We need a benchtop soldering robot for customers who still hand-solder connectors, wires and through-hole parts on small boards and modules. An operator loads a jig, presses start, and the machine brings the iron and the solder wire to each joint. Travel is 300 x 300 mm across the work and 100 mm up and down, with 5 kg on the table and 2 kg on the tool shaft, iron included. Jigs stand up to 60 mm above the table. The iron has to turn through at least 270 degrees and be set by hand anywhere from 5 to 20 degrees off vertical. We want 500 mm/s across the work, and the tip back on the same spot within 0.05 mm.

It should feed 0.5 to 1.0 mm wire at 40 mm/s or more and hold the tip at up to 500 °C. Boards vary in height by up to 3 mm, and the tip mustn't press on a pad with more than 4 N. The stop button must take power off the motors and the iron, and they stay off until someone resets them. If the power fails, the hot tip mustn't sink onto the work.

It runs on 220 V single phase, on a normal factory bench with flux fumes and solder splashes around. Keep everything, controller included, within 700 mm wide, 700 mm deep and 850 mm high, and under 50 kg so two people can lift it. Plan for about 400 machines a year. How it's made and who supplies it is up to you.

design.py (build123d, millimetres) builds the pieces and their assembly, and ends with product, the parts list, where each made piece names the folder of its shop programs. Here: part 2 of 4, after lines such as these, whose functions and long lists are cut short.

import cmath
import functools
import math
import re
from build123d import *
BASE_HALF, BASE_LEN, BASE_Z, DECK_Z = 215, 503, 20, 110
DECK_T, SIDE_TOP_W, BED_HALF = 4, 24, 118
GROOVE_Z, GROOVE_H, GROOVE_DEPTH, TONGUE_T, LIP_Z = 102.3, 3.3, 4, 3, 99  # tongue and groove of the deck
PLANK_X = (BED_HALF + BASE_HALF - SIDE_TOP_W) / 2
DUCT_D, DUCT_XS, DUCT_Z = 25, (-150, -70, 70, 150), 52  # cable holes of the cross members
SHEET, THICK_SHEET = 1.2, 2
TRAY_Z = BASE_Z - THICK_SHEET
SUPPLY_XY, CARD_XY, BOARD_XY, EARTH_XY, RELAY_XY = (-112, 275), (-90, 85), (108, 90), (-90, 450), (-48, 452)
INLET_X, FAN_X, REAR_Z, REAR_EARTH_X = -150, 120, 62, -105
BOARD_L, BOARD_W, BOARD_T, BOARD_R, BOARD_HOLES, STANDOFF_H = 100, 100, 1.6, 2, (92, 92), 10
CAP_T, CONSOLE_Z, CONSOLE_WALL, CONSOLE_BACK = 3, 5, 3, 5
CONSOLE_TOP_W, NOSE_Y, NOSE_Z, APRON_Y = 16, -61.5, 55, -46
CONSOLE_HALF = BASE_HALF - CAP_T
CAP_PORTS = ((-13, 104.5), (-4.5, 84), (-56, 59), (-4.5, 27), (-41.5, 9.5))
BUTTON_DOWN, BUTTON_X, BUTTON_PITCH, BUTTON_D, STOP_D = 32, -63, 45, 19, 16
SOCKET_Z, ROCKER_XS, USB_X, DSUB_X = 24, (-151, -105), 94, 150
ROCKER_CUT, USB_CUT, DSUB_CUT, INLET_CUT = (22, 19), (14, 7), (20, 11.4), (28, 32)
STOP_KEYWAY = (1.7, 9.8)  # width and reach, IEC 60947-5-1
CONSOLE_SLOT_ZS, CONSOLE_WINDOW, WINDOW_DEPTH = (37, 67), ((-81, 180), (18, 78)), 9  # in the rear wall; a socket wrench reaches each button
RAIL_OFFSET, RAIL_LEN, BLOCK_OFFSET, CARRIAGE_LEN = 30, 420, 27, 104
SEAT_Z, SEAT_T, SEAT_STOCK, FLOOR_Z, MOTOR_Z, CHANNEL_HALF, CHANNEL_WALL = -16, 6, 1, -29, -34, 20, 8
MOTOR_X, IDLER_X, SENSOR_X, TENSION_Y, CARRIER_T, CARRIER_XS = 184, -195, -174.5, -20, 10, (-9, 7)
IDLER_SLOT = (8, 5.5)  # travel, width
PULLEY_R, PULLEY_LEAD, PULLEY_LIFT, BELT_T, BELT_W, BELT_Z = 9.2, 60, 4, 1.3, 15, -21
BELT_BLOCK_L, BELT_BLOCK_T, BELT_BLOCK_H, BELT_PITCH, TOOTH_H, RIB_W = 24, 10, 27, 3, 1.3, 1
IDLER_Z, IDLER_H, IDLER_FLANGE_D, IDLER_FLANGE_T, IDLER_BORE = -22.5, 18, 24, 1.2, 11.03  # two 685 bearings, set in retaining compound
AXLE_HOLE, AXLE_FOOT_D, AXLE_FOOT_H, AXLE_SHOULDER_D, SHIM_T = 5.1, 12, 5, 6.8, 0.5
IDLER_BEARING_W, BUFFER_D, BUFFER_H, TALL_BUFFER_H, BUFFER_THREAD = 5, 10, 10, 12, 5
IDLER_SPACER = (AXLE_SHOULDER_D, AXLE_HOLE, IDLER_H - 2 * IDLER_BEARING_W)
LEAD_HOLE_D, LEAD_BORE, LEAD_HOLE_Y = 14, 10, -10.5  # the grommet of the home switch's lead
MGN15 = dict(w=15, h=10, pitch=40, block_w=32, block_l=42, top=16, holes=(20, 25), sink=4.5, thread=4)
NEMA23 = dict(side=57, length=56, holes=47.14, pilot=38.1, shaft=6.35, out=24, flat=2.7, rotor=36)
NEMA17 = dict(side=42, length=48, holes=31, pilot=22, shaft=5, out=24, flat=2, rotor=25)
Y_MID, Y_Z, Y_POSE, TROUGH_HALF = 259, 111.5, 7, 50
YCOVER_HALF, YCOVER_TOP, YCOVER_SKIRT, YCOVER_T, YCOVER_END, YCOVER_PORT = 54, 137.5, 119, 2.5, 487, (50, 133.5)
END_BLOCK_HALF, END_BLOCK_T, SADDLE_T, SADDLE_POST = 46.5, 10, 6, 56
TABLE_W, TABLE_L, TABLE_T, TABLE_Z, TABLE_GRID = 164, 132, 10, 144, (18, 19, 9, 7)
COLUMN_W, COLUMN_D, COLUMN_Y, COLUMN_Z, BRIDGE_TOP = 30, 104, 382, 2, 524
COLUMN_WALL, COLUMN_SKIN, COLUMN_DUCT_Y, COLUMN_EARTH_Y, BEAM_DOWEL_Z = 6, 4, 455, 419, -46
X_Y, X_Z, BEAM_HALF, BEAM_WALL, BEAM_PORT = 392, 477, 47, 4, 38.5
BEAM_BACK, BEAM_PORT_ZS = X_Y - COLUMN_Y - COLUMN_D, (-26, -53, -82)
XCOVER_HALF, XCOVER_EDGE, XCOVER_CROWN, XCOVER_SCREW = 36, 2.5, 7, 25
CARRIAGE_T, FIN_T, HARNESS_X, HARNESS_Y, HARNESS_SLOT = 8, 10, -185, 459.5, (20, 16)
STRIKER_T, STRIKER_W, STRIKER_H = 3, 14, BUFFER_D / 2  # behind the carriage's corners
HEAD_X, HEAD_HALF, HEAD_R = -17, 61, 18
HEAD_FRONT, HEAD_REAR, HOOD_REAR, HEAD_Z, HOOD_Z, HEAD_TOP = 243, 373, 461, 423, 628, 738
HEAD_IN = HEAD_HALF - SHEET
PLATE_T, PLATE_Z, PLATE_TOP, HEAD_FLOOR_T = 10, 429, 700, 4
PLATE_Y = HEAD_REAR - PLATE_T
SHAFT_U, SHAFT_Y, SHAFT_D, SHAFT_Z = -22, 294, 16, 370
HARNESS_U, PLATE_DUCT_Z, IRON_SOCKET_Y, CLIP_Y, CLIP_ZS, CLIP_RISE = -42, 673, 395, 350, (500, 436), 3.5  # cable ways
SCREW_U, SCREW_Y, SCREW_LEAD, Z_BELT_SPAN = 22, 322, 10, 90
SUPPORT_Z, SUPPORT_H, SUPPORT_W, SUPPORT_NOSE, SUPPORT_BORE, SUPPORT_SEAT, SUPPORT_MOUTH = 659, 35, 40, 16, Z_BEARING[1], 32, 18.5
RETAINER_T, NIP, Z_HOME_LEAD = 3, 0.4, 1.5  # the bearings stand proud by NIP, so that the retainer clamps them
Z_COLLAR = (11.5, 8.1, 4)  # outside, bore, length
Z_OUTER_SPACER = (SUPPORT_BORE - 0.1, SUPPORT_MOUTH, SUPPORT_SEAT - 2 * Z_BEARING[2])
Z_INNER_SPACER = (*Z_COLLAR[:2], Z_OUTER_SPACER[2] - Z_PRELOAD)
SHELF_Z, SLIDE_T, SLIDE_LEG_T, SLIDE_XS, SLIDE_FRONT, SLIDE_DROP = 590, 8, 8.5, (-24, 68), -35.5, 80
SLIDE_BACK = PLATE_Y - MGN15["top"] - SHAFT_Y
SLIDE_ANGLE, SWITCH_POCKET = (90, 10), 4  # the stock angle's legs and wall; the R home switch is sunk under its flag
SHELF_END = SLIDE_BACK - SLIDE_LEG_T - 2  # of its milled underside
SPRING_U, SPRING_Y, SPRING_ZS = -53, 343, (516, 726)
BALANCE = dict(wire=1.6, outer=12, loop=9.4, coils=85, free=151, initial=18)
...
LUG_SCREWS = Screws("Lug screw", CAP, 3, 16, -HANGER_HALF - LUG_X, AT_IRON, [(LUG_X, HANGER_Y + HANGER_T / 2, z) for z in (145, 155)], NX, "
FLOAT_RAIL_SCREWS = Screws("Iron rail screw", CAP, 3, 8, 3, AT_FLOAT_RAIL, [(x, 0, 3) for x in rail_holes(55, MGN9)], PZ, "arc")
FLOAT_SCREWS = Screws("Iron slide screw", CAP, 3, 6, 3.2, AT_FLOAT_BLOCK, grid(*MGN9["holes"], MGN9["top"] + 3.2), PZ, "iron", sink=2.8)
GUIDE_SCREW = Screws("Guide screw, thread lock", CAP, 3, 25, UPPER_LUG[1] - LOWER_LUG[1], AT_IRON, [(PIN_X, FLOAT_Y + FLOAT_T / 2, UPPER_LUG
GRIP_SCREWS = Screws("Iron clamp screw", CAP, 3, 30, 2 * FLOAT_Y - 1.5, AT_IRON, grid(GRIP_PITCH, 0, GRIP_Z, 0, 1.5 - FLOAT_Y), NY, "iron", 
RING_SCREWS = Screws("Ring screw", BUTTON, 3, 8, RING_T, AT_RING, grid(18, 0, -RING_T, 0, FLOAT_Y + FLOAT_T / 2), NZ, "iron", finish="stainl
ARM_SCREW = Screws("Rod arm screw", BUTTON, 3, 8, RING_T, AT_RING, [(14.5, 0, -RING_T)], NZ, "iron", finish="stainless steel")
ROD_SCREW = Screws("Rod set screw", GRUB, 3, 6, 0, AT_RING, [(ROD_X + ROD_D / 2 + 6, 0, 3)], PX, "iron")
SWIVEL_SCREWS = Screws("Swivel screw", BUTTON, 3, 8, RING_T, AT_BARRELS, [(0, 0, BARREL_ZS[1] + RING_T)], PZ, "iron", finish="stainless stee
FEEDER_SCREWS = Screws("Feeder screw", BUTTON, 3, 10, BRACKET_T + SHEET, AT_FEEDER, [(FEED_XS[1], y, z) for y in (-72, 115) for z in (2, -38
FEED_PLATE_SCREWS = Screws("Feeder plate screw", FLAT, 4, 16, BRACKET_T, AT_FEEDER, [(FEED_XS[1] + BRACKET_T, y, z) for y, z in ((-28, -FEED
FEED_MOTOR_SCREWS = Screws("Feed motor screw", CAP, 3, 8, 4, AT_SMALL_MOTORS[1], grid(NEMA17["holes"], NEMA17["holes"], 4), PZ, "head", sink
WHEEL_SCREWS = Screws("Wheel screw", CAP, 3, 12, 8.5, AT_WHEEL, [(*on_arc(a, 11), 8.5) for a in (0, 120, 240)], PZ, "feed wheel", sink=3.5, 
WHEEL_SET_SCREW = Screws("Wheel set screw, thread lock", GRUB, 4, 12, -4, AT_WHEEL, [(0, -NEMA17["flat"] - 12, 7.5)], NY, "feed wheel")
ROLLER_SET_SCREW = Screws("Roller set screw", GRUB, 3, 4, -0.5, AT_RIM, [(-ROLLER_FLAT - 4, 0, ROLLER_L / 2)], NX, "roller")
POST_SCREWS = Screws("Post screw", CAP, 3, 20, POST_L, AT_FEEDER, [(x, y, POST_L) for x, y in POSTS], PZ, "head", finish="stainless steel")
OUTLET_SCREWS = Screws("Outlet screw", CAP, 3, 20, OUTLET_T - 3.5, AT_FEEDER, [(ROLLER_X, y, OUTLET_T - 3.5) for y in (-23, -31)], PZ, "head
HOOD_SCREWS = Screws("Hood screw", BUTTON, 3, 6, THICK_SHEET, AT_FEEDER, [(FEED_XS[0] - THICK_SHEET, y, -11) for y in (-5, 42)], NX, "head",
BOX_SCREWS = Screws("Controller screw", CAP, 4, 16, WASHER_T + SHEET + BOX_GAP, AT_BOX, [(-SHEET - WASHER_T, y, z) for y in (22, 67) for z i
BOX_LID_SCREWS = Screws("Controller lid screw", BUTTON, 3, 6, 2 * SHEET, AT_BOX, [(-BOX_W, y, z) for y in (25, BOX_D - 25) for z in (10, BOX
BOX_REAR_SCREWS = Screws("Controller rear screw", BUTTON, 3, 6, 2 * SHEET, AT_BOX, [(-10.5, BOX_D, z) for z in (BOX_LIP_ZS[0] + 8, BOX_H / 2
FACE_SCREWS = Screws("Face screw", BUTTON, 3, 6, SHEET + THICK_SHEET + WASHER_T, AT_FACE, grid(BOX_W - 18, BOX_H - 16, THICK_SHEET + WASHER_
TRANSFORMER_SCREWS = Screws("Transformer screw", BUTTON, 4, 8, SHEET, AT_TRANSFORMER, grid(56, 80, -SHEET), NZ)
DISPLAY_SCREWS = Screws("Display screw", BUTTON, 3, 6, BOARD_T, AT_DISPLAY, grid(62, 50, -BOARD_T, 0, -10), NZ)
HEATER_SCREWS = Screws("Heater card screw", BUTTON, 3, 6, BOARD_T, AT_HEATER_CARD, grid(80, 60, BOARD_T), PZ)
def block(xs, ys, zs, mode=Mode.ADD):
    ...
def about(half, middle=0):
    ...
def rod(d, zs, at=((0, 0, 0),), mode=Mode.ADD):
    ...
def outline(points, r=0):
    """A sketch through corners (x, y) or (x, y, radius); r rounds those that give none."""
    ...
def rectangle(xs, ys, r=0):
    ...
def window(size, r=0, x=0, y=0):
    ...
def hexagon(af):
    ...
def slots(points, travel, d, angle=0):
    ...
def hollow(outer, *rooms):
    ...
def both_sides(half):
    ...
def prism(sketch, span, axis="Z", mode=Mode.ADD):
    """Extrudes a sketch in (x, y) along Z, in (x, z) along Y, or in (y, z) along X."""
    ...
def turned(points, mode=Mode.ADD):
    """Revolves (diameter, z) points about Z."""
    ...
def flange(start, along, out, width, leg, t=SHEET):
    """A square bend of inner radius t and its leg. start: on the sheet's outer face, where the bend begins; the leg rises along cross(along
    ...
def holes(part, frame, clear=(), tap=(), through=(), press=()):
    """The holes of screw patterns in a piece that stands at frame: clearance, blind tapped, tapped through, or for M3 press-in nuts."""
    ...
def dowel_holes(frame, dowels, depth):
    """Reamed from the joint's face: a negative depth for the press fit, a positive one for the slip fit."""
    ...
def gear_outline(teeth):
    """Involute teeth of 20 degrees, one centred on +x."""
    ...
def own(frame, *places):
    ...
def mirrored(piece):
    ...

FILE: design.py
def rail_seats(length):
    """Both seats are milled; the shoulder on -y lines up the first rail."""
    edge = RAIL_OFFSET + MGN15["w"] / 2
    prism(rectangle(length, (-edge, edge + 0.5), 10.5), (SEAT_Z, SEAT_Z + SEAT_STOCK), mode=CUT)


def drive_openings():
    rod(NEMA23["pilot"] + 0.1, (MOTOR_Z, FLOOR_Z), [(MOTOR_X, 0, 0)], CUT)  # NEMA 23 pilot
    prism(slots([(IDLER_X, 0)], *IDLER_SLOT), (MOTOR_Z, FLOOR_Z), mode=CUT)
    rod(LEAD_HOLE_D, (0, FLOOR_Z - MOTOR_Z), own(AT_Y, AT_LEAD_HOLES[0]), CUT)  # the home switch's lead
    rod(4.5, (MOTOR_Z + 10, SEAT_Z), grid(NEMA23["holes"], NEMA23["holes"], 0, MOTOR_X), CUT)  # the tap's way to the motor's threads


CHANNEL_IN = [(CHANNEL_HALF, FLOOR_Z), (CHANNEL_HALF, SEAT_Z + SEAT_STOCK)]
CHANNEL_OUT = [(CHANNEL_HALF + CHANNEL_WALL, SEAT_Z - SEAT_T), (CHANNEL_HALF + CHANNEL_WALL, MOTOR_Z)]


def y_bed_profile():
    deck, groove, lip = DECK_Z - Y_Z, GROOVE_Z - Y_Z, LIP_Z - Y_Z
    wing = [(TROUGH_HALF, SEAT_Z + SEAT_STOCK), (TROUGH_HALF, deck), (BED_HALF, deck), (BED_HALF, groove + GROOVE_H), (BED_HALF - GROOVE_DEPTH, groove + GROOVE_H),
            (BED_HALF - GROOVE_DEPTH, groove), (BED_HALF, groove), (BED_HALF, lip), (BED_HALF - 8, lip), (BED_HALF - 8, deck - DECK_T),
            (TROUGH_HALF + 5, deck - DECK_T), (TROUGH_HALF + 5, SEAT_Z - SEAT_T)]
    return outline(both_sides(CHANNEL_IN + wing + CHANNEL_OUT), 0.4)


def make_y_bed():
    with BuildPart() as part:
        prism(y_bed_profile(), (-Y_MID, BASE_LEN - Y_MID), "X")
        rail_seats(about(Y_MID + 12))
        drive_openings()
        prism(slots([(IDLER_X + TENSION_Y, 0)], *IDLER_SLOT), (MOTOR_Z, FLOOR_Z), mode=CUT)
        holes(part, AT_Y, clear=[BED_SCREWS],
              through=[(MOTOR_SCREWS, 10), (RAIL_SCREWS, SEAT_T), (END_BLOCK_SCREWS, SEAT_T), (SENSOR_SCREWS, 5), (EARTH_SCREWS, 5)])
    return part.part


def plank_profile():
    half = PLANK_X - BED_HALF - 0.2
    edge = [(half, DECK_Z), (half, GROOVE_Z + TONGUE_T), (half + 3.5, GROOVE_Z + TONGUE_T), (half + 3.5, GROOVE_Z), (half - 4, GROOVE_Z), (half - 4, DECK_Z - DECK_T)]
    return outline(both_sides(edge + [(4.5, DECK_Z - DECK_T), (4.5, LIP_Z)]), 0.4)


def make_deck_plank():
    with BuildPart() as part:
        prism(plank_profile(), (0, BASE_LEN), "Y")
        holes(part, AT_PLANKS[0], tap=[REAR_SCREWS, EARTH_SCREWS])
    return part.part


def make_tray():
    with BuildPart() as part:
        prism(rectangle(about(BASE_HALF - 4), (1, BASE_LEN - 1), 3), (0, THICK_SHEET))
        prism(slots([(x, y) for x in range(-24, 25, 12) for y in (190, 260, 330)], 45, 5, 90), (0, THICK_SHEET), mode=CUT)  # air inlet
        rod(4, (0, THICK_SHEET), [EARTH_XY], CUT)
        holes(part, AT_TRAY, clear=[TRAY_SCREWS, FOOT_STUDS, SUPPLY_SCREWS], press=[(CARD_SCREWS, STANDOFF_H + BOARD_T), (DRIVER_SCREWS, DRIVER_SCREWS.grip), (RELAY_SCREWS, RELAY_SCREWS.grip)])
    return part.part


def make_rear_panel():
    low, top, tab = BASE_Z - REAR_Z, DECK_Z - REAR_Z, TROUGH_HALF - 0.5
    with BuildPart() as part:
        prism(outline(both_sides([(BASE_HALF, low, 2), (BASE_HALF, top, 2), (tab + 2, top), (tab + 2, top - 4.5, 0.9), (tab, top - 4.5, 0.9), (tab, top - 2 * SHEET)])), (-SHEET, 0))
        flange((-tab, top - 2 * SHEET, -SHEET), PX, PY, 2 * tab, BASE_LEN - YCOVER_END + SHEET)  # closes the trough behind the cover
        prism(window(INLET_CUT, 1, INLET_X), (-SHEET, 0), mode=CUT)  # IEC 60320 C14 inlet
        for y, length in ((0, 50), (7, 48), (14, 42), (21, 28)):
            prism(slots(grid(0, 2 * y, 0, FAN_X), length, 4.5), (-SHEET, 0), mode=CUT)
        rod(4, (0, SHEET), own(AT_REAR, AT_STUDS[1]), CUT)
        holes(part, AT_REAR, clear=[REAR_SCREWS, FAN_SCREWS], press=[(INLET_SCREWS, INLET_SCREWS.grip)])
    return part.part


def console_outline():
    slope_end = DECK_Z + NOSE_Y + CONSOLE_TOP_W
    return outline([(0, CONSOLE_Z, 1), (0, DECK_Z, 0.5), (-CONSOLE_TOP_W, DECK_Z, 5), (NOSE_Y, slope_end, 9), (NOSE_Y, NOSE_Z, 9), (APRON_Y, NOSE_Z + NOSE_Y - APRON_Y, 4), (APRON_Y, CONSOLE_Z, 1)])


def console_profile():
    with BuildSketch() as room:  # open to the rear, with five screw beads
        add(console_outline())
        offset(amount=-CONSOLE_WALL)
        add(rectangle((-CONSOLE_BACK, 0), (0, DECK_Z)), mode=CUT)
        with Locations(*CAP_PORTS):
            Circle(3.5, mode=CUT)
        add(rectangle((-10, 1), CONSOLE_SLOT_ZS))
    return hollow(console_outline(), room.sketch)


def make_console():
    with BuildPart() as part:
        prism(console_profile(), about(CONSOLE_HALF), "X")
        rod(BUTTON_D + 0.2, (-CONSOLE_WALL, 0), AT_BUTTONS, CUT)
        rod(STOP_D + 0.2, (-CONSOLE_WALL, 0), [AT_STOP], CUT)
        extrude(AT_STOP * rectangle(about(STOP_KEYWAY[0] / 2), (0, STOP_KEYWAY[1]), 0.8), -CONSOLE_WALL, mode=CUT)
        prism(rectangle(*CONSOLE_WINDOW, 5.5), (-WINDOW_DEPTH, 0), "Y", CUT)
        for size, x in ((ROCKER_CUT, ROCKER_XS[0]), (ROCKER_CUT, ROCKER_XS[1]), (USB_CUT, USB_X), (DSUB_CUT, DSUB_X)):  # KCD2 rockers, USB-A, DE-9
            prism(window(size, 1.6, x, SOCKET_Z), (APRON_Y, APRON_Y + CONSOLE_WALL), "Y", CUT)
        holes(part, ORIGIN, clear=[USB_SCREWS], tap=[CAP_SCREWS], through=[(CONSOLE_SCREWS, CONSOLE_BACK), (EARTH_SCREWS, CONSOLE_BACK), (JACK_POSTS, CONSOLE_WALL)])
    return part.part


@functools.cache
def make_right_end_cap():
    with BuildPart() as part:
        prism(console_outline(), (0, CAP_T), "X")
        holes(part, AT_CAPS[0], clear=[CAP_SCREWS])
    return part.part


def make_left_end_cap():
    return mirrored(make_right_end_cap())


# ---------------------------------------------------------------- belt drives
def make_idler():
    t, h, d = IDLER_FLANGE_T, IDLER_H, IDLER_FLANGE_D
    with BuildPart() as part:
        turned([(IDLER_BORE + 0.6, 0), (d, 0), (d, t), (2 * PULLEY_R, t), (2 * PULLEY_R, h - t), (d, h - t), (d, h), (IDLER_BORE + 0.6, h), (IDLER_BORE, h - 0.3), (IDLER_BORE, 0.3)])
    return part.part


def make_idler_foot():
    seat = IDLER_Z - FLOOR_Z
    with BuildPart() as part:
        turned([(AXLE_HOLE, 0), (AXLE_FOOT_D, 0), (AXLE_FOOT_D, AXLE_FOOT_H), (AXLE_SHOULDER_D, AXLE_FOOT_H), (AXLE_SHOULDER_D, seat), (AXLE_HOLE, seat)])
    return part.part


def make_idler_carrier():  # one arm takes the X tension screw, the other the Y carrier screw
    with BuildPart() as part:
        block(CARRIER_XS, about(6 - TENSION_Y), (-CARRIER_T, 0))
        rod(4, about(10), [facing((0, TENSION_Y, -CARRIER_T / 2), PX)], CUT)
        holes(part, AT_CARRIERS[0], through=[(AXLE_SCREWS, CARRIER_T), (CARRIER_SCREW, CARRIER_T)])
    return part.part


def make_belt_anchor():
    root = PULLEY_R - TOOTH_H
    with BuildPart() as part:
        block(about(BELT_BLOCK_L / 2), (FLAG_Y, root), (-BELT_BLOCK_H, 0))
        for k in range(-3, 4):  # ribs between the teeth of the HTD 3M belt
            block(about(RIB_W / 2, k * BELT_PITCH), (root, PULLEY_R), (BELT_Z + 1, BELT_Z + BELT_W - 1))
        holes(part, AT_SADDLE, tap=[BELT_BLOCK_SCREWS, FLAG_SCREWS], through=[(BELT_SCREWS, BELT_BLOCK_T)])
    return part.part


def make_belt_clamp():
    back = PULLEY_R + BELT_T
    with BuildPart() as part:
        prism(rectangle(about(BELT_BLOCK_L / 2), (-BELT_BLOCK_H, -0.3), 1), (back, back + THICK_SHEET), "Y")
        holes(part, AT_SADDLE, clear=[BELT_SCREWS])
    return part.part


def make_home_flag():
    with BuildPart() as part:
        prism(outline([(9, -4), (9, 4), (1, 12), (-FLAG_REACH, 12), (-FLAG_REACH, -4)], 1), (0, SHEET))
        holes(part, AT_FLAGS[0], clear=[FLAG_SCREWS])
    return part.part


# ---------------------------------------------------------------- Y axis
def make_saddle():
    top, half = TABLE_Z - Y_Z, TABLE_W / 2
    with BuildPart() as part:
        prism(outline(both_sides([(half, 0), (half, top), (SADDLE_POST, top), (SADDLE_POST, SADDLE_T)])), about(CARRIAGE_LEN / 2), "X")
        holes(part, AT_SADDLE, clear=[SADDLE_SCREWS, BELT_BLOCK_SCREWS], tap=[TABLE_SCREWS])
    return part.part


def make_table():
    with BuildPart() as part:
        prism(window((TABLE_W, TABLE_L), 3), (0, TABLE_T))
        with GridLocations(*TABLE_GRID):  # M4 for the jigs
            Hole(2)
        holes(part, AT_TABLE, clear=[TABLE_SCREWS])
    return part.part


def y_cover_profile():
    (x, z), inner, under = YCOVER_PORT, YCOVER_HALF - YCOVER_T, YCOVER_TOP - YCOVER_T
    return outline(both_sides([(YCOVER_HALF, YCOVER_TOP, 1), (YCOVER_HALF, YCOVER_SKIRT), (inner, YCOVER_SKIRT), (inner, z - 3), (x - 3, z - 3, 2.5), (x - 3, under)]), 0.4)


def make_y_cover():
    with BuildPart() as part:
        prism(y_cover_profile(), (THICK_SHEET, YCOVER_END - THICK_SHEET), "Y")
        holes(part, ORIGIN, tap=[YCOVER_SCREWS])
    return part.part


def make_y_end_block():  # stands on the rail seats
    seat = Y_Z + SEAT_Z
    with BuildPart() as part:
        prism(outline(both_sides([(RAIL_OFFSET + 5, seat), (END_BLOCK_HALF, seat + 7), (END_BLOCK_HALF, YCOVER_TOP - YCOVER_T)])), (0, END_BLOCK_T), "Y")
        holes(part, AT_Y_ENDS[1], clear=[REAR_BUFFER, END_BLOCK_SCREWS], through=[(END_PLATE_SCREWS, END_BLOCK_T)])
    return part.part


def make_y_end_plate():
    with BuildPart() as part:
        prism(rectangle(about(YCOVER_HALF), (DECK_Z + 0.2, YCOVER_TOP), 1), (-THICK_SHEET, 0), "Y")
        holes(part, AT_Y_ENDS[0], clear=[END_PLATE_SCREWS, YCOVER_SCREWS])
    return part.part

# ---------------------------------------------------------------- bridge
def column_profile(side):
    web = X_Y - MOTOR_Z + CARRIER_T / 2 - COLUMN_Y
    outer = [p for y in (62, 78) for p in ((COLUMN_W, y - 0.8), (COLUMN_W - 0.8, y), (COLUMN_W, y + 0.8))]
    inner = [p for y in (78, 28, 6) for p in ((0, y + 0.8), (0.8, y), (0, y - 0.8))]
    corners = [(0, 0, 0.5), (COLUMN_W, 0, 3), *outer, (COLUMN_W, COLUMN_D, 3), (0, COLUMN_D, 0.5), *inner]
    rooms = [rectangle((side * COLUMN_WALL, side * (COLUMN_W - COLUMN_SKIN)), ys, 1) for ys in ((COLUMN_WALL, web - 4), (web + 4, COLUMN_D - COLUMN_WALL))]
    return hollow(outline([(side * p[0], *p[1:]) for p in corners], 0.4), *rooms)


def column(side):
    frame = AT_COLUMNS[side < 0]

    def duct(z):
        return [facing((0, COLUMN_DUCT_Y - COLUMN_Y, z), (side, 0, 0))]

    with BuildPart() as part:
        prism(column_profile(side), (COLUMN_Z, BRIDGE_TOP - THICK_SHEET))
        rod(DUCT_D, (0, COLUMN_WALL), duct(REAR_Z), CUT)
        dowel_holes(frame, SIDE_DOWELS[side < 0] + BEAM_DOWELS[side < 0], COLUMN_WALL)
        holes(part, frame, clear=[COLUMN_BOLTS, BEAM_BOLTS, X_BUFFERS], tap=[COLUMN_CAP_SCREWS], through=[(XCOVER_SCREWS, COLUMN_WALL), (EARTH_SCREWS, COLUMN_WALL)])
        if side > 0:
            rod(DUCT_D, (0, COLUMN_WALL), duct(X_Z), CUT)
            holes(part, frame, clear=[X_TENSION])
        else:
            rod(10, (COLUMN_W - COLUMN_SKIN, COLUMN_W), own(frame, AT_BOX * facing((BOX_GAP + COLUMN_W, BOX_DUCT_Y, BOX_DUCT_Z), NX)), CUT)
            holes(part, frame, through=[(BOX_SCREWS, COLUMN_SKIN)])
    return part.part


def make_right_column():
    return column(1)


def make_left_column():
    return column(-1)


def make_column_cap():
    half = COLUMN_D / 2
    with BuildPart() as part:
        prism(outline([(0, -half, 0.5), (COLUMN_W, -half, 3), (COLUMN_W, half, 3), (0, half, 0.5)]), (0, THICK_SHEET))
        holes(part, AT_COLUMN_CAPS[0], clear=[COLUMN_CAP_SCREWS])
    return part.part


def beam_profile():
    wall, bead, (front, middle, rear) = BEAM_HALF - BEAM_WALL, BEAM_PORT - 5, BEAM_PORT_ZS
    beads = [(bead, SEAT_Z - SEAT_T), (bead, front - 5, 4), (wall, front - 5), (wall, BEAM_DOWEL_Z + 5), (bead, BEAM_DOWEL_Z + 5, 4), (bead, middle - 5, 4), (wall, middle - 5),
             (wall, rear + 5), (bead, rear + 5, 4), (bead, BEAM_BACK + BEAM_WALL)]
    room = outline(both_sides(CHANNEL_OUT[::-1] + beads), 0.4)
    return hollow(outline(both_sides(CHANNEL_IN + [(BEAM_HALF, SEAT_Z + SEAT_STOCK, 2), (BEAM_HALF, BEAM_BACK, 2)]), 0.4), room)


def make_beam():
    with BuildPart() as part:
        prism(beam_profile(), about(BASE_HALF), "X")
        rail_seats(about(BASE_HALF + 12))
        drive_openings()
        prism(rectangle((MOTOR_X - 38, BASE_HALF + 10), about(30.5), 5.5), (BEAM_BACK, BEAM_BACK + BEAM_WALL), mode=CUT)  # the motor's way in
        prism(slots([(-HARNESS_X, X_Y - HARNESS_Y)], *HARNESS_SLOT), (-BEAM_HALF, BEAM_WALL - BEAM_HALF), "Y", CUT)  # the harness's way out
        dowel_holes(AT_X, BEAM_DOWELS[0] + BEAM_DOWELS[1], -DOWEL_DEPTH)
        holes(part, AT_X, tap=[BEAM_BOLTS, HATCH_SCREWS, CHAIN_SCREWS], through=[(MOTOR_SCREWS, 10), (RAIL_SCREWS, SEAT_T), (SENSOR_SCREWS, 5)])
    return part.part


def make_motor_hatch():
    with BuildPart() as part:
        prism(rectangle((-45, 30), about(BEAM_HALF - 3), 2), (0, SHEET))
        prism(slots([(0, y) for y in range(-20, 21, 10)], 36, 4), (0, SHEET), mode=CUT)
        holes(part, AT_HATCH, clear=[HATCH_SCREWS])
    return part.part


def x_cover_profile():
    half = XCOVER_HALF
    with BuildSketch() as section:
        with BuildLine():
            ThreePointArc((-half, XCOVER_EDGE), (0, XCOVER_CROWN), (half, XCOVER_EDGE))
            Polyline((half, XCOVER_EDGE), (half, 0), (XCOVER_SCREW - 5, 0), (XCOVER_SCREW - 8, 3.5))
            ThreePointArc((XCOVER_SCREW - 8, 3.5), (0, XCOVER_CROWN - XCOVER_EDGE), (8 - XCOVER_SCREW, 3.5))
            Polyline((8 - XCOVER_SCREW, 3.5), (5 - XCOVER_SCREW, 0), (-half, 0), (-half, XCOVER_EDGE))
        make_face()
        fillet(section.vertices(), 0.5)
    return section.sketch


def make_x_cover():
    with BuildPart() as part:
        prism(x_cover_profile(), about(BASE_HALF + COLUMN_W - 1), "X")
        holes(part, AT_XCOVER, clear=[XCOVER_SCREWS])
    return part.part


def make_x_carriage():  # its fins pass over and under the cover
    reach, fin = X_Y - HEAD_REAR, BEAM_HALF - FIN_T
    with BuildPart() as part:
        prism(outline(both_sides([(BEAM_HALF, 0), (BEAM_HALF, reach), (fin, reach), (fin, CARRIAGE_T)])), about(CARRIAGE_LEN / 2), "X")
        for x, y, _ in grid(CARRIAGE_LEN - STRIKER_T, 2 * BEAM_HALF - STRIKER_W, 0):  # strikers: they meet the buffers' whole faces and shield the rail blocks
            block(about(STRIKER_T / 2, x), about(STRIKER_W / 2, y), (-STRIKER_H, 0))
        dowel_holes(AT_CARRIAGE, CARRIAGE_DOWELS, -DOWEL_DEPTH)
        holes(part, AT_CARRIAGE, clear=[CARRIAGE_SCREWS, X_BLOCK_SCREWS], tap=[PLATE_SCREWS])
    return part.part


# ---------------------------------------------------------------- head
def make_back_plate():  # its ear carries the balance spring
    top, ear, ear_top = PLATE_TOP - PLATE_Z, SPRING_U + 6, SPRING_ZS[1] + 6 - PLATE_Z
    with BuildPart() as part:
        prism(outline([(-HEAD_IN, 0), (HEAD_IN, 0), (HEAD_IN, top), (ear, top, 5.5), (ear, ear_top, 2), (-HEAD_IN, ear_top, 2)]), (0, PLATE_T), "Y")
        dowel_holes(AT_PLATE, CARRIAGE_DOWELS, PLATE_T)
        dowel_holes(AT_PLATE, SUPPORT_DOWELS + RAIL_DOWELS, -PLATE_T)
        rod(20, (0, PLATE_T), [facing((SHAFT_U - 6, 0, PLATE_DUCT_Z - PLATE_Z), PY)], CUT)
        rod(4.5, (0, 3 * PLATE_T), own(AT_PLATE, *X_BLOCK_SCREWS.seats), CUT)  # a key frees the X belt through these, with the head in place
        holes(part, AT_PLATE, clear=[PLATE_SCREWS, SUPPORT_SCREWS], tap=[FLOOR_SCREWS, TOP_SCREWS, COVER_SCREWS],
              through=[(Z_RAIL_SCREWS, PLATE_T), (SENSOR_SCREWS, PLATE_T), (UPPER_POST, PLATE_T)])
    return part.part


def make_top_plate():  # slides on its slots to tension the Z belt
    rear, notch = HOOD_REAR - SHEET - PLATE_Y, SPRING_U + 13
    with BuildPart() as part:
        prism(outline([(notch, -6), (55, -6), (55, rear), (-55, rear), (-55, 18), (notch, 18, 5.5)], 3), (0, PLATE_T))
        rod(NEMA23["pilot"] + 0.1, (0, PLATE_T), own(AT_TOP, AT_BIG_MOTORS[2]), CUT)  # NEMA 23 pilot
        prism(slots([s.position for s in own(AT_TOP, *TOP_SCREWS.seats)], 3, 4.5, 90), (0, PLATE_T), mode=CUT)
        holes(part, AT_TOP, tap=[BACK_SCREWS, BRACKET_SCREWS], through=[(MOTOR_SCREWS, PLATE_T)])
    return part.part


def head_plan(inset, rear):
    return outline(both_sides([(HEAD_HALF - inset, inset, HEAD_R - inset), (HEAD_HALF - inset, rear - HEAD_FRONT)]))


def make_head_floor():
    with BuildPart() as part:
        prism(head_plan(SHEET + 0.5, HEAD_REAR), (0, HEAD_FLOOR_T))
        rod(SHAFT_D + 3, (0, HEAD_FLOOR_T), [(SHAFT_U, SHAFT_Y - HEAD_FRONT)], CUT)
        holes(part, AT_FLOOR, clear=[FLOOR_SCREWS, LOW_BUFFER])
    return part.part


def make_head_cover():
    height = (0, HEAD_TOP - HEAD_Z)
    with BuildPart() as part:
        prism(head_plan(0, HOOD_REAR), height)
        prism(head_plan(SHEET, HOOD_REAR + 1), height, mode=CUT)
        prism(rectangle((HEAD_REAR - HEAD_FRONT, HOOD_REAR), (-5, HOOD_Z - HEAD_Z), 1), about(HEAD_HALF), "X", CUT)
        holes(part, AT_COVER, clear=[COVER_SCREWS], press=[(FEEDER_SCREWS, FEEDER_SCREWS.grip)])
    return part.part


def make_head_top():  # TIG-welded into the cover and ground flush
    with BuildPart() as part:
        prism(head_plan(SHEET, HOOD_REAR), (0, SHEET))
    return part.part


def make_head_back():
    half = HEAD_IN - 0.4
    with BuildPart() as part:
        block(about(half), (-SHEET, 0), (2 * SHEET, HEAD_TOP - HOOD_Z - SHEET - 0.5))
        flange((half, 0, 2 * SHEET), NX, NZ, 2 * half, HOOD_REAR - HEAD_REAR - 1)
        rod(16, about(2), [facing((HARNESS_U, 0, PLATE_DUCT_Z - HOOD_Z), PY)], CUT)
        rod(16.2, (-SHEET, 0), own(AT_BACK, AT_IRON_SOCKET), CUT)  # GX16 socket
        holes(part, AT_BACK, clear=[BACK_SCREWS, BRACKET_SCREWS])
    return part.part


def make_chain_bracket():
    xs, t = about(CHAIN_BRACKET_W / 2, CHAIN_BRACKET_U), THICK_SHEET
    with BuildPart() as part:
        block(xs, (0, t), (2 * t, CHAIN_BRACKET_H))
        flange((xs[0], 0, 2 * t), PX, NZ, CHAIN_BRACKET_W, CHAIN_Y + CHAIN_W / 2 - HOOD_REAR, t)
        holes(part, AT_CHAIN_BRACKET, clear=[BRACKET_SCREWS], press=[(CHAIN_END_SCREWS, CHAIN_END_SCREWS.grip)])
    return part.part


# ---------------------------------------------------------------- Z and R
def make_screw_support():
    with BuildPart() as part:
        prism(outline(both_sides([(SUPPORT_W / 2, -SUPPORT_NOSE, 5), (SUPPORT_W / 2, PLATE_Y - SCREW_Y)])), (-SUPPORT_H, -NIP))
        turned([(0, -NIP), (SUPPORT_BORE + 0.8, -NIP), (SUPPORT_BORE, -NIP - 0.4), (SUPPORT_BORE, -SUPPORT_SEAT),
                (SUPPORT_MOUTH, -SUPPORT_SEAT), (SUPPORT_MOUTH, -SUPPORT_H), (0, -SUPPORT_H)], CUT)  # two 708A bearings
        dowel_holes(AT_SUPPORT, SUPPORT_DOWELS, DOWEL_DEPTH)
        holes(part, AT_SUPPORT, clear=[TOP_BUFFER], tap=[SUPPORT_SCREWS, RETAINER_SCREWS])
    return part.part


def make_bearing_retainer():
    with BuildPart() as part:
        prism(window((SUPPORT_W, 2 * SUPPORT_NOSE), 5), (0, RETAINER_T))
        rod(SUPPORT_MOUTH, (0, RETAINER_T), mode=CUT)
        holes(part, AT_SUPPORT, clear=[RETAINER_SCREWS])
    return part.part


def sleeve(outside, bore, length):
    with BuildPart() as part:
        rod(outside, (0, length))
        rod(bore, (0, length), mode=CUT)
    return part.part


def make_z_collar():
    return sleeve(*Z_COLLAR)


def make_z_inner_spacer():
    return sleeve(*Z_INNER_SPACER)


def make_z_outer_spacer():
    return sleeve(*Z_OUTER_SPACER)


def make_r_collar():
    return sleeve(*R_COLLAR)


def make_r_sleeve():
    return sleeve(*R_SLEEVE)


def make_idler_spacer():
    return sleeve(*IDLER_SPACER)


def make_z_slide():  # milled square on the leg's back and on both faces of the shelf
    shelf, inner, raw = (0, SLIDE_T), SLIDE_BACK - SLIDE_LEG_T, SLIDE_T + 1 - SLIDE_ANGLE[1]
    with BuildPart() as part:
        prism(outline([(SLIDE_FRONT, 0), (SHELF_END, 0), (SHELF_END, raw), (inner, raw), (inner, -SLIDE_DROP), (SLIDE_BACK, -SLIDE_DROP), (SLIDE_BACK, SLIDE_T), (SLIDE_FRONT, SLIDE_T)]), SLIDE_XS, "X")
        prism(window((12, 27), 3.2, 0, R_FLAG_R), (SLIDE_T - SWITCH_POCKET, SLIDE_T), mode=CUT)
        turned([(0, 0), (HOUSING_BORE + 0.6, 0), (HOUSING_BORE, 0.3), (HOUSING_BORE, PILOT_DEPTH), (HOUSING_MOUTH, PILOT_DEPTH), (HOUSING_MOUTH, SLIDE_T), (0, SLIDE_T)], CUT)  # the upper bearing is the pilot
        rod(24.5, shelf, [(SCREW_U - SHAFT_U, SCREW_Y - SHAFT_Y)], CUT)
        prism(slots([R_MOTOR_XY], 2, NEMA17["pilot"] + 0.4), shelf, mode=CUT)  # NEMA 17, slotted to tension the belt
        prism(slots([s.position for s in own(AT_SLIDE, *R_MOTOR_SCREWS.seats)], 2, 3.4), shelf, mode=CUT)
        rod(3 - PIN_PRESS, shelf, own(AT_SLIDE, AT_R_PIN), CUT)
        holes(part, AT_SLIDE, clear=[SLIDE_SCREWS], tap=[FLAG_SCREWS, LOWER_POST], through=[(NUT_SCREWS, SLIDE_T), (HOUSING_SCREWS, SLIDE_T), (SENSOR_SCREWS, SLIDE_T)])
    return part.part


def make_r_housing():
    floor, seat = HOUSING_LIP - HOUSING_L, HOUSING_BORE + BOND_GAP
    with BuildPart() as part:
        turned([(HOUSING_BORE + 1, 0), (HOUSING_FLANGE_D, 0), (HOUSING_FLANGE_D, -HOUSING_FLANGE_T), (HOUSING_D, -HOUSING_FLANGE_T), (HOUSING_D, 0.5 - HOUSING_L), (HOUSING_D - 1, -HOUSING_L),
                (HOUSING_MOUTH, -HOUSING_L), (HOUSING_MOUTH, floor), (seat, floor), (seat, -0.5)])  # two 6001 bearings, set in retaining compound under their preload
        holes(part, AT_SLIDE, clear=[HOUSING_SCREWS])
    return part.part


def make_r_shaft():
    end, shoulder, step = SHAFT_Z + CLAMP_FLOOR - SHELF_Z, R_SHOULDER, PILOT_DEPTH - 0.5  # the collar bears on the upper bearing, not on the step
    with BuildPart() as part:
        turned([(0, end), (SHAFT_D - 1, end), (SHAFT_D, end + 0.5), (SHAFT_D, shoulder), (BEARING_SEAT_D, shoulder), (BEARING_SEAT_D, step), (JOURNAL_D, step), (JOURNAL_D, SHAFT_TOP - 0.6), (JOURNAL_D - 1.2, SHAFT_TOP), (0, SHAFT_TOP)])
        block((SHAFT_FLAT[1], JOURNAL_D), about(JOURNAL_D), (SHAFT_FLAT[0], SHAFT_TOP), CUT)  # clocks the flag and the pulley
        block((CLAMP_FLAT[2], SHAFT_D), about(SHAFT_D), [SHAFT_Z + z - SHELF_Z for z in CLAMP_FLAT[:2]], CUT)  # clocks the iron group and keeps it on
    return part.part


def make_r_flag():
    bend = R_FLAG_R - 1.5 * SHEET
    with BuildSketch() as d_hole:
        Circle(JOURNAL_D / 2 + 0.1)
        add(rectangle((SHAFT_FLAT[1] + 0.1, JOURNAL_D), about(JOURNAL_D)), mode=CUT)
    with BuildPart() as part:
        rod(18, (0, SHEET))
        block((0, bend), about(R_FLAG_W / 2), (0, SHEET))
        flange((bend, -R_FLAG_W / 2, SHEET), PY, PX, R_FLAG_W, 6.5)
        prism(Rot(0, 0, 90 + R_RANGE[1]) * d_hole.sketch, (0, SHEET), mode=CUT)
    return part.part


# ---------------------------------------------------------------- iron group
def make_shaft_clamp():
    with BuildPart() as part:
        prism(outline([(CLAMP_FRONT, 0), (CLAMP_LEG_Y, 0), (CLAMP_LEG_Y, -CLAMP_LEG), (ARC_Y, -CLAMP_LEG), (ARC_Y, CLAMP_H), (CLAMP_FRONT, CLAMP_H)]), about(CLAMP_HALF), "X")
        turned([(0, 0), (SHAFT_D - 2, 0), (SHAFT_D - 2, CLAMP_FLOOR), (SHAFT_D, CLAMP_FLOOR), (SHAFT_D, CLAMP_H - 0.5), (SHAFT_D + 1, CLAMP_H), (0, CLAMP_H)], CUT)
        block(about(SLIT / 2), (CLAMP_FRONT, 0), (0, CLAMP_H), CUT)
        holes(part, AT_CLAMP, clear=[PINCH_SCREW, ARC_SCREWS], through=[(PINCH_SCREW, CLAMP_HALF), (CLAMP_SET_SCREW, CLAMP_HALF - CLAMP_FLAT[2])])
    return part.part


def arc_slot(width, over=0):
    with BuildSketch() as sketch:
        with BuildLine(mode=Mode.PRIVATE) as path:
            CenterArc((0, 0), ARC_R, 90 + ARC_SLOT[0] - over, ARC_SLOT[1] - ARC_SLOT[0] + 2 * over)
        SlotArc(path.wires()[0], width)
    return sketch.sketch


def make_arc():
    inner, outer = about(ARC_W / 2, ARC_R)
    with BuildSketch() as plan:
        with BuildLine():
            for r in (inner, outer):
                CenterArc((0, 0), r, 90 + ARC_ENDS[0], ARC_ENDS[1] - ARC_ENDS[0])
            for angle in ARC_ENDS:
                Line(on_arc(angle, inner), on_arc(angle, outer))
        make_face()
        fillet(plan.vertices(), 3)
        with Locations(*[on_arc(a, ARC_R + s * 7) for a in (-8, -13) for s in (1, -1)]):  # spare M3 holes
            Circle(1.5, mode=CUT)
    with BuildPart() as part:
        prism(plan.sketch, (ARC_Y, HANGER_Y), "Y")
        prism(arc_slot(4.4), (ARC_Y, HANGER_Y), "Y", CUT)
        prism(arc_slot(NUT_CHANNEL_W, 0.6), (HANGER_Y - NUT_CHANNEL_DEPTH, HANGER_Y), "Y", CUT)  # holds the nuts, and lets the hanger pass over them
        holes(part, AT_ARC, through=[(HANGER_SCREWS, ARC_T)])
    return part.part


def make_hanger():
    back, half, top, (across, down) = HANGER_Y + HANGER_T, HANGER_HALF, ARC_R + ARC_W / 2, HANGER_CUT
    with BuildPart() as part:
        prism(outline([(-half, MOUNT_Z), (half, MOUNT_Z), (half, top), (across - half, top), (-half, top - down)], 2), (HANGER_Y, back), "Y")
        holes(part, AT_IRON, clear=[HANGER_SCREWS], tap=[LUG_SCREWS], through=[(FLOAT_RAIL_SCREWS, HANGER_T)])
    return part.part


def make_spring_lug():
    back, (low, high) = HANGER_Y + HANGER_T, UPPER_LUG
    with BuildPart() as part:
        prism(outline([(FLOAT_Y - 1, low), (HANGER_Y, low, 3.2), (HANGER_Y, low - 14), (back, low - 14), (back, high), (FLOAT_Y - 1, high)]), (LUG_X, -HANGER_HALF), "X")
        holes(part, AT_IRON, clear=[LUG_SCREWS, GUIDE_SCREW])
    return part.part


def make_iron_slide():
    half, (low, high) = FLOAT_HALF, LOWER_LUG
    with BuildPart() as part:
        prism(outline([(half, MOUNT_Z), (half, FLOAT_TOP, 2), (-half, FLOAT_TOP, 2), (-half, high, 1.6), (LUG_X, high), (LUG_X, low), (-half, low, 1.6), (-half, MOUNT_Z)]), (FLOAT_Y, FLOAT_Y + FLOAT_T), "Y")
        rod(3, (0, FLOAT_T), [facing(p, PY) for p in grid(GRIP_PITCH, 0, SPARE_GRIP_Z, 0, FLOAT_Y)], CUT)  # spare M3 holes for the iron's clamp
        holes(part, AT_IRON, clear=[FLOAT_SCREWS], tap=[RING_SCREWS], through=[(GRIP_SCREWS, FLOAT_T), (GUIDE_SCREW, high - low)])
    return part.part


def make_iron_clamp():
    with BuildPart() as part:
        prism(outline(both_sides([(FLOAT_HALF, -0.5), (FLOAT_HALF, -FLOAT_Y, 1)])), about(GRIP_H / 2))
        rod(IRON_D, about(GRIP_H), mode=CUT)
        holes(part, AT_GRIPS[0], clear=[GRIP_SCREWS])
    return part.part


def make_holder_ring():
    with BuildPart() as part:
        rod(38, (-RING_T, 0))
        prism(rectangle(about(14), (0, 21), 3), (-RING_T, 0))
        rod(20, (-RING_T, 0), mode=CUT)
        holes(part, AT_RING, clear=[RING_SCREWS, ARM_SCREW])
    return part.part


def make_rod_arm():
    with BuildPart() as part:
        block((10.5, ROD_X + ROD_D / 2 + 6), about(4), (0, 6))
        rod(ROD_HOLE, (0, 6), [(ROD_X, 0)], CUT)
        holes(part, AT_RING, through=[(ARM_SCREW, 6), (ROD_SCREW, 7.5)])
    return part.part


def make_holder_rod():
    with BuildPart() as part:
        rod(ROD_D, (0, ROD_ZS[1] - ROD_ZS[0]))
    return part.part


def make_swivel_barrel():
    (low, high), d = BARREL_ZS, BARREL_D
    with BuildPart() as part:
        turned([(3, low), (d, low), (d, high - 0.5), (d - 1, high), (3, high)])
        rod(ROD_HOLE, about(d), [facing((0, 0, 0), PX)], CUT)
    return part.part


def make_swivel_link():
    far = own(AT_BARRELS[0], AT_BARRELS[1])[0].position
    with BuildPart() as part:
        prism(slots([far / 2], far.length, 10, math.degrees(math.atan2(far.Y, far.X))), (BARREL_ZS[1], BARREL_ZS[1] + RING_T))
        rod(3.4, (BARREL_ZS[1], BARREL_ZS[1] + RING_T), [far / 2], CUT)  # for a shorter reach
        holes(part, AT_BARRELS[0], clear=[SWIVEL_SCREWS])
    return part.part


def coil(spring):
    return sleeve(spring["outer"], spring["outer"] - 2 * spring["wire"], spring["fitted"])


def make_tip_spring():
    return coil(TIP_SPRING)


# ---------------------------------------------------------------- wire feeder
def make_feeder_bracket():
    with BuildPart() as part:
        block((FEED_XS[1], FEED_XS[1] + BRACKET_T), BRACKET_YS, BRACKET_ZS)
        holes(part, AT_FEEDER, clear=[FEEDER_SCREWS, FEED_PLATE_SCREWS])
    return part.part


def make_spool_rod():
    d = SPOOL_D
    with BuildPart() as part:
        turned([(0, 0), (d, 0), (d, SPOOL_GROOVE), (d - 2, SPOOL_GROOVE), (d - 2, SPOOL_GROOVE + 2), (d, SPOOL_GROOVE + 2), (d, SPOOL_L - 1), (d - 2, SPOOL_L), (0, SPOOL_L)])
        holes(part, AT_SPOOL, tap=[FEED_PLATE_SCREWS])
    return part.part

def make_feeder_plate():
    right, top, end = ROLLER_X + LEVER_W / 2, PIVOT_Y + 6, PIVOT_Y - LEVER_LEN - 5.5
    left, tail = right - LEVER_W - LEVER_PLAY, right - LEVER_TAIL - LEVER_PLAY
    with BuildPart() as part:
        block(FEED_XS, FEED_YS, (-FEED_T, 0))
        prism(outline([(left, top), (left, -16), (tail, -21), (tail, end), (right, end), (right, top)], 3.2), (-FEED_T, POCKET_Z), mode=CUT)  # its walls stop the lever
        prism(rectangle((tail + 1, NEMA17["side"] / 2 + 0.5), about(NEMA17["side"] / 2 + 0.5), 3.2), (-FEED_T, MOTOR_POCKET_Z), mode=CUT)  # sinks the motor, so that its shaft reaches through the wheel
        rod(NEMA17["pilot"] + 0.1, (MOTOR_POCKET_Z, MOTOR_POCKET_Z + 2.5), mode=CUT)  # NEMA 17 pilot
        rod(7, (-FEED_T, 0), [(0, 0), (ROLLER_X - 1, 0)], CUT)
        rod(4 - PIN_PRESS, (POCKET_Z, 0), [(ROLLER_X, PIVOT_Y)], CUT)
        rod(8, (KNOB_X - tail, KNOB_THREAD), own(AT_FEEDER, AT_KNOB), CUT)
        holes(part, AT_FEEDER, clear=[FEED_MOTOR_SCREWS], tap=[FEED_PLATE_SCREWS, POST_SCREWS, HOOD_SCREWS], through=[(OUTLET_SCREWS, -POCKET_Z)])
    return part.part


def make_feed_lever():
    half, tail, end = LEVER_W / 2, LEVER_W / 2 - LEVER_TAIL, -LEVER_LEN - 2
    with BuildPart() as part:
        prism(outline([(-half, half, 3), (-half, -33), (tail, -38, 3.2), (tail, end, 2), (half, end, 2), (half, half, 3)]), (-LEVER_W, 0))
        rod(PIVOT_BORE, (-LEVER_W, 0), mode=CUT)
        rod(3, (-LEVER_W, 0), [(0, -PIVOT_Y)], CUT)
    return part.part


def make_feed_gear():
    with BuildPart() as part:
        prism(gear_outline(WHEEL_TEETH), (0, GEAR_T))
        rod(WHEEL_BORE, (0, GEAR_T), mode=CUT)
        holes(part, AT_GEAR, through=[(WHEEL_SCREWS, GEAR_T)])
    return part.part


def make_feed_wheel():  # the rim is knurled to grip the wire
    with BuildPart() as part:
        turned([(WHEEL_BORE, 0), (WHEEL_D, 0), (WHEEL_D, WHEEL_T - 0.5), (WHEEL_D - 1, WHEEL_T), (WHEEL_HUB_D, WHEEL_T), (WHEEL_HUB_D, WHEEL_T - 1), (WHEEL_BORE, WHEEL_T - 1)])
        holes(part, AT_WHEEL, clear=[WHEEL_SCREWS], through=[(WHEEL_SET_SCREW, 18)])
    return part.part


def make_roller_gear():
    hub, end = ROLLER_HUB_D - 0.03, ROLLER_SEAT + ROLLER_L
    with BuildPart() as part:
        turned([(0, 0), (14, 0), (14, ROLLER_SEAT), (hub, ROLLER_SEAT), (hub, end - 0.4), (hub - 0.8, end), (0, end)])
        prism(gear_outline(ROLLER_TEETH), (0, GEAR_T))
        rod(ROLLER_BORE, (0, end), mode=CUT)
        block((-ROLLER_HUB_D, -ROLLER_FLAT), about(ROLLER_HUB_D), about(2, ROLLER_SEAT + ROLLER_L / 2), CUT)  # for the roller's set screw
    return part.part


def make_pressure_roller():
    (low, high), root = about(ROLLER_GROOVE[0] / 2, ROLLER_L - (WIRE_Z - ROLLER_LIFT - ROLLER_SEAT)), ROLLER_D - 2 * ROLLER_GROOVE[1]
    with BuildPart() as part:
        turned([(ROLLER_HUB_D, 0), (ROLLER_D, 0), (ROLLER_D, low), (root, low), (root, high), (ROLLER_D, high), (ROLLER_D, ROLLER_L - 1), (ROLLER_D - 2, ROLLER_L), (ROLLER_HUB_D, ROLLER_L)])
        holes(part, AT_RIM, through=[(ROLLER_SET_SCREW, 5)])
    return part.part


def make_guide_post():
    d = POST_D
    with BuildPart() as part:
        turned([(3.4, 0), (POST_NECK, 0), (POST_NECK, 5), (d, 5), (d, WIRE_Z - 1), (POST_NECK, WIRE_Z - 1), (POST_NECK, WIRE_Z + 1), (d, WIRE_Z + 1), (d, POST_L - 0.5), (d - 1, POST_L), (3.4, POST_L)])
    return part.part


def make_outlet_block():
    with BuildPart() as part:
        prism(rectangle(OUTLET_XS, (FEED_YS[0], OUTLET_TOP), 1.5), (0, OUTLET_T))
        rod(2.6, (FEED_YS[0], OUTLET_TOP), [facing((WIRE_X, 0, WIRE_Z), PY)], CUT)  # takes the wire tube
        rod(3, (0, OUTLET_T), [(WIRE_X, PRESS_Y)], CUT)
        holes(part, AT_FEEDER, clear=[OUTLET_SCREWS])
    return part.part


def make_pressure_knob():
    with BuildPart() as part:
        turned([(KNOB_BORE, 0), (7, 0), (8, 0.5), (8, KNOB_THREAD), (KNOB_D, KNOB_THREAD), (KNOB_D, KNOB_L), (0, KNOB_L), (0, KNOB_DEPTH), (KNOB_BORE, KNOB_DEPTH)])  # M8 x 0.75
    return part.part


def make_feed_spring():
    return coil(FEED_SPRING)


def make_feeder_hood():
    t = THICK_SHEET
    x, (low, high), rear, front, leg = FEED_XS[0] - t, about(46 - 2 * t, sum(FEED_YS) / 2), -68, -FEED_T - 0.5, 60
    with BuildPart() as part:
        prism(outline([(low, rear), (high, rear), (high, front), (high - 2, front), (high - 2, -6, 1), (-15, -6, 1), (-15, front, 2), (low, front)]), (x, x + t), "X")
        flange((x, high, front), NZ, PY, front - rear, leg, t)
        flange((x, low, rear), PZ, NY, front - rear, leg, t)
        holes(part, AT_FEEDER, clear=[HOOD_SCREWS])
    return part.part


# ---------------------------------------------------------------- temperature controller
def face_openings(zs, grow, barbs=0):
    prism(window([v + grow for v in DISPLAY_CUT], 0.6, *DISPLAY_AT), zs, mode=CUT)
    prism(window((ROCKER_CUT[1], ROCKER_CUT[0] + barbs), 1.6, *BOX_ROCKER), zs, mode=CUT)
    rod(12 + grow, zs, [(DISPLAY_AT[0] + k * KEY_PITCH, DISPLAY_AT[1] - KEY_DROP) for k in (-1, 0, 1)], CUT)


def make_controller_case():
    bend, lip, (low, high) = 2 * SHEET, 3 * SHEET - BOX_W, BOX_LIP_ZS
    with BuildPart() as part:
        block((-SHEET, 0), (0, BOX_D), (bend, BOX_H - bend))
        for edge, inward, start, along, out in ((0, 1, high, NZ, NY), (BOX_D, -1, low, PZ, PY)):  # lips that carry the lid's front and rear walls
            root = edge + inward * (SHEET + bend)
            block((-SHEET, 0), (edge, root), (low, high), CUT)
            prism(slots([(edge, low - 1), (edge, high + 1)], 2 * (SHEET + bend + 1), 2), (-SHEET, 0), "X", CUT)
            flange((0, root, start), along, out, high - low, BOX_LIP)
        flange((0, BOX_D, BOX_H - bend), NY, PZ, BOX_D, -lip)
        flange((0, 0, bend), PY, NZ, BOX_D, -lip)
        flange((lip, BOX_D - 12, BOX_H), NY, NX, BOX_D - 24, 17)  # lips for the lid
        flange((lip, 12, 0), PY, NX, BOX_D - 24, 17)
        prism(slots([(lip, 11), (lip, BOX_D - 11)], 2, 2), (0, BOX_H), mode=CUT)  # bend reliefs
        rod(10, about(2), [facing((0, BOX_DUCT_Y, BOX_DUCT_Z), PX)], CUT)
        rod(4, (0, SHEET), own(AT_BOX, AT_STUDS[2]), CUT)
        holes(part, AT_BOX, clear=[BOX_SCREWS, TRANSFORMER_SCREWS], press=[(BOX_LID_SCREWS, BOX_LID_SCREWS.grip), (BOX_REAR_SCREWS, BOX_REAR_SCREWS.grip), (HEATER_SCREWS, STANDOFF_H + BOARD_T)])
    return part.part


def make_controller_lid():
    bend, ys = 2 * SHEET, (SHEET + 0.3, BOX_H - SHEET - 0.3)
    with BuildPart() as part:
        block((-BOX_W, SHEET - BOX_W), ys, (bend - BOX_D, -bend))
        flange((-BOX_W, ys[0], -bend), PY, PZ, ys[1] - ys[0], BOX_W - ys[0])
        flange((-BOX_W, ys[1], bend - BOX_D), NY, NZ, ys[1] - ys[0], BOX_W - ys[0])
        face_openings((-SHEET, 0), 2)
        rod(16.2, (-SHEET, 0), own(AT_FACE, AT_HEATER_SOCKET), CUT)  # GX16 socket
        prism(slots([(-BOX_W / 2, y) for y in (30, 40, 50, 60, 170, 180, 190, 200)], 56, 4), (-BOX_D, SHEET - BOX_D), mode=CUT)  # vents
        rod(4, (0, SHEET), own(AT_FACE, AT_STUDS[3]), CUT)  # earth stud
        holes(part, AT_FACE, clear=[BOX_LID_SCREWS, BOX_REAR_SCREWS], press=[(FACE_SCREWS, FACE_SCREWS.grip), (DISPLAY_SCREWS, STANDOFF_H + BOARD_T)])
    return part.part


def make_controller_face():
    with BuildPart() as part:
        prism(rectangle((2.5 - BOX_W, -2.5), (2.5, BOX_H - 2.5), 1.5), (0, THICK_SHEET))
        face_openings((0, THICK_SHEET), 0.6, 1.4)
        holes(part, AT_FACE, clear=[FACE_SCREWS])
    return part.part


def make_controller_spacer():
    with BuildPart() as part:
        block((0, BOX_GAP), (12, 82), (45, 160))
        rod(10, (0, BOX_GAP), [facing((0, BOX_DUCT_Y, BOX_DUCT_Z), PX)], CUT)
        holes(part, AT_BOX, clear=[BOX_SCREWS])
    return part.part


# ---------------------------------------------------------------- bought: fasteners
@functools.cache
def make_screw(standard, d, length):
    _, _, head, _, key = METRIC[d]
    top, key, depth, crown = {
        CAP: (d, key, 0.55 * d, [(d, 0), (head, 0), (head, 0.9 * d), (0.9 * head, d)]),
        BUTTON: (0.55 * d, key - 0.5, 0.35 * d, [(d, 0), (1.9 * d, 0), (1.9 * d, 0.1 * d), (1.55 * d, 0.35 * d), (0.9 * d, 0.55 * d)]),
        FLAT: (0, key - 0.5, 0.4 * d, [(d, -0.62 * d), (2.24 * d, 0)]),
        GRUB: (0, d / 2, 0.5 * d, [(d, 0)])}[standard]
    with BuildPart() as part:
        turned([(0, -length), (0.77 * d, -length), (d, 0.12 * d - length), *crown, (0, top)])
        prism(hexagon(key), (top - depth, top), mode=CUT)
    return part.part


def make_nut(d, af, height):
    with BuildPart() as part:
        prism(hexagon(af), (0, height))
        rod(d, (0, height), mode=CUT)
    return part.part


def round_part(*points):
    with BuildPart() as part:
        turned(points)
    return part.part


def make_clinch_nut():
    return round_part((3, -0.9), (4.2, -0.9), (4.2, 0), (6.3, 0), (6.3, 1.5), (3, 1.5))


def make_pin(d, length):
    return round_part((0, 0), (0.8 * d, 0), (d, 0.1 * d), (d, length - 0.1 * d), (0.8 * d, length), (0, length))


def make_spool_ring():  # a hairpin in the rod's groove, longer than a reel's bore is wide; it is pulled off by its loop
    crown = (SPOOL_D - 2 + SPOOL_RING) / 2 / math.cos(math.radians(30))
    waist = crown - 8 * math.tan(math.radians(30))
    leg = [(-12, waist + 2), (-8, waist), (0, crown), (8, waist), (16, waist)]
    with BuildPart() as part:
        with BuildLine() as path:
            FilletPolyline(*leg, *[(x, -y) for x, y in leg[::-1]], radius=3)
        with BuildSketch(Plane(path.wire() @ 0, z_dir=path.wire() % 0)):
            Circle(SPOOL_RING / 2)
        sweep(path=path.wire())
    return part.part


def make_jack_post():
    with BuildPart() as part:
        prism(hexagon(4.75), (0, 5))
        rod(3, (-JACK_POSTS.length, 0))
        rod(2.3, (1, 5), mode=CUT)  # 4-40 UNC, for the plug's screws
    return part.part


def make_cable_clip():
    with BuildPart() as part:
        prism(window((14, 14), 2), (0, 1.2))
        prism(rectangle(about(3.2), (0, CLIP_RISE + 3), 1), about(4), "X")
        rod(4, about(7), [facing((0, 0, CLIP_RISE), PX)], CUT)
        block(about(4), about(1), (CLIP_RISE, CLIP_RISE + 3), CUT)
    return part.part


def make_wave_washer():
    """One open turn with three waves, at its fitted height."""
    rise = (WAVE["fitted"] - WAVE["t"]) / 2
    strip = Plane.XZ * rectangle((WAVE["inner"] / 2, WAVE["outer"] / 2), (0, WAVE["t"]))
    with BuildPart() as part:
        loft([Pos(0, 0, rise * (1 + math.sin(math.radians(3 * a)))) * Rot(0, 0, a) * strip for a in range(10, 360, 10)])
    return part.part


def make_shoulder_screw():
    with BuildPart() as part:
        turned([(0, -6), (3, -6), (3, 0), (3.96, 0), (3.96, 25), (8, 25), (8, 28), (0, 28)])
        prism(hexagon(2.5), (26, 28), mode=CUT)
    return part.part


def make_thumb_screw(length, head):
    with BuildPart() as part:
        turned([(0, -length), (3, -length), (3, 0), (8, 0), (8, head - 0.5), (7, head), (0, head)])
        rod(0.8, (0, head), [on_arc(a, 4.1) for a in range(0, 360, 20)], CUT)  # knurl
    return part.part


def make_spring_post(reach):
    return round_part((0, -7), (4, -7), (4, 0), (9, 0), (9, 3), (6, 3), (6, reach - 1.5), (4, reach - 1), (4, reach + 1), (6, reach + 1.5), (6, reach + 3), (0, reach + 3))


def make_foot():
    return round_part((0, -8), (6, -8), (6, 0), (26, 0), (22, TRAY_Z), (0, TRAY_Z))


def make_buffer(height):
    return round_part((4, 0), (BUFFER_D, 0), (BUFFER_D, height), (0, height), (0, BUFFER_THREAD), (4, BUFFER_THREAD))


def make_grommet(hole, bore, panel):
    return round_part((bore, -1.5), (hole, -1.5), (hole + 1.4, 0), (hole, 0), (hole, panel), (hole + 3, panel), (hole + 3, panel + 1.5), (bore, panel + 1.5))


def make_slot_grommet():
    travel, hole = HARNESS_SLOT
    with BuildPart() as part:
        for grow, zs in ((1.4, (-1.5, 0)), (0, (0, BEAM_WALL)), (3, (BEAM_WALL, BEAM_WALL + 1))):
            prism(slots([(0, 0)], travel, hole + grow), zs)
        prism(slots([(0, 0)], travel, hole - 2.4), about(2 * BEAM_WALL), mode=CUT)
    return part.part


def make_balance_spring():
    """Drawn stretched between its posts; each end is coned down to a small loop, the loops crossed."""
    span, wire, outer, r = SPRING_ZS[1] - SPRING_ZS[0], BALANCE["wire"], BALANCE["outer"], BALANCE["loop"] / 2
    shift = r - wire - 2
    neck = shift + r - 0.5
    body = neck + 2 * wire
    with BuildPart() as part:
        turned([(0, neck), (2 * r, neck), (outer, body), (outer, span - body), (2 * r, span - neck), (0, span - neck)])
        rod(outer - 2 * wire, (body, span - body), mode=CUT)
        loops = [facing((0, 0, shift), PX), facing((0, 0, span - shift), PY)]
        rod(2 * r, about(wire / 2), loops)
        rod(2 * (r - wire), about(wire), loops, CUT)
    return part.part
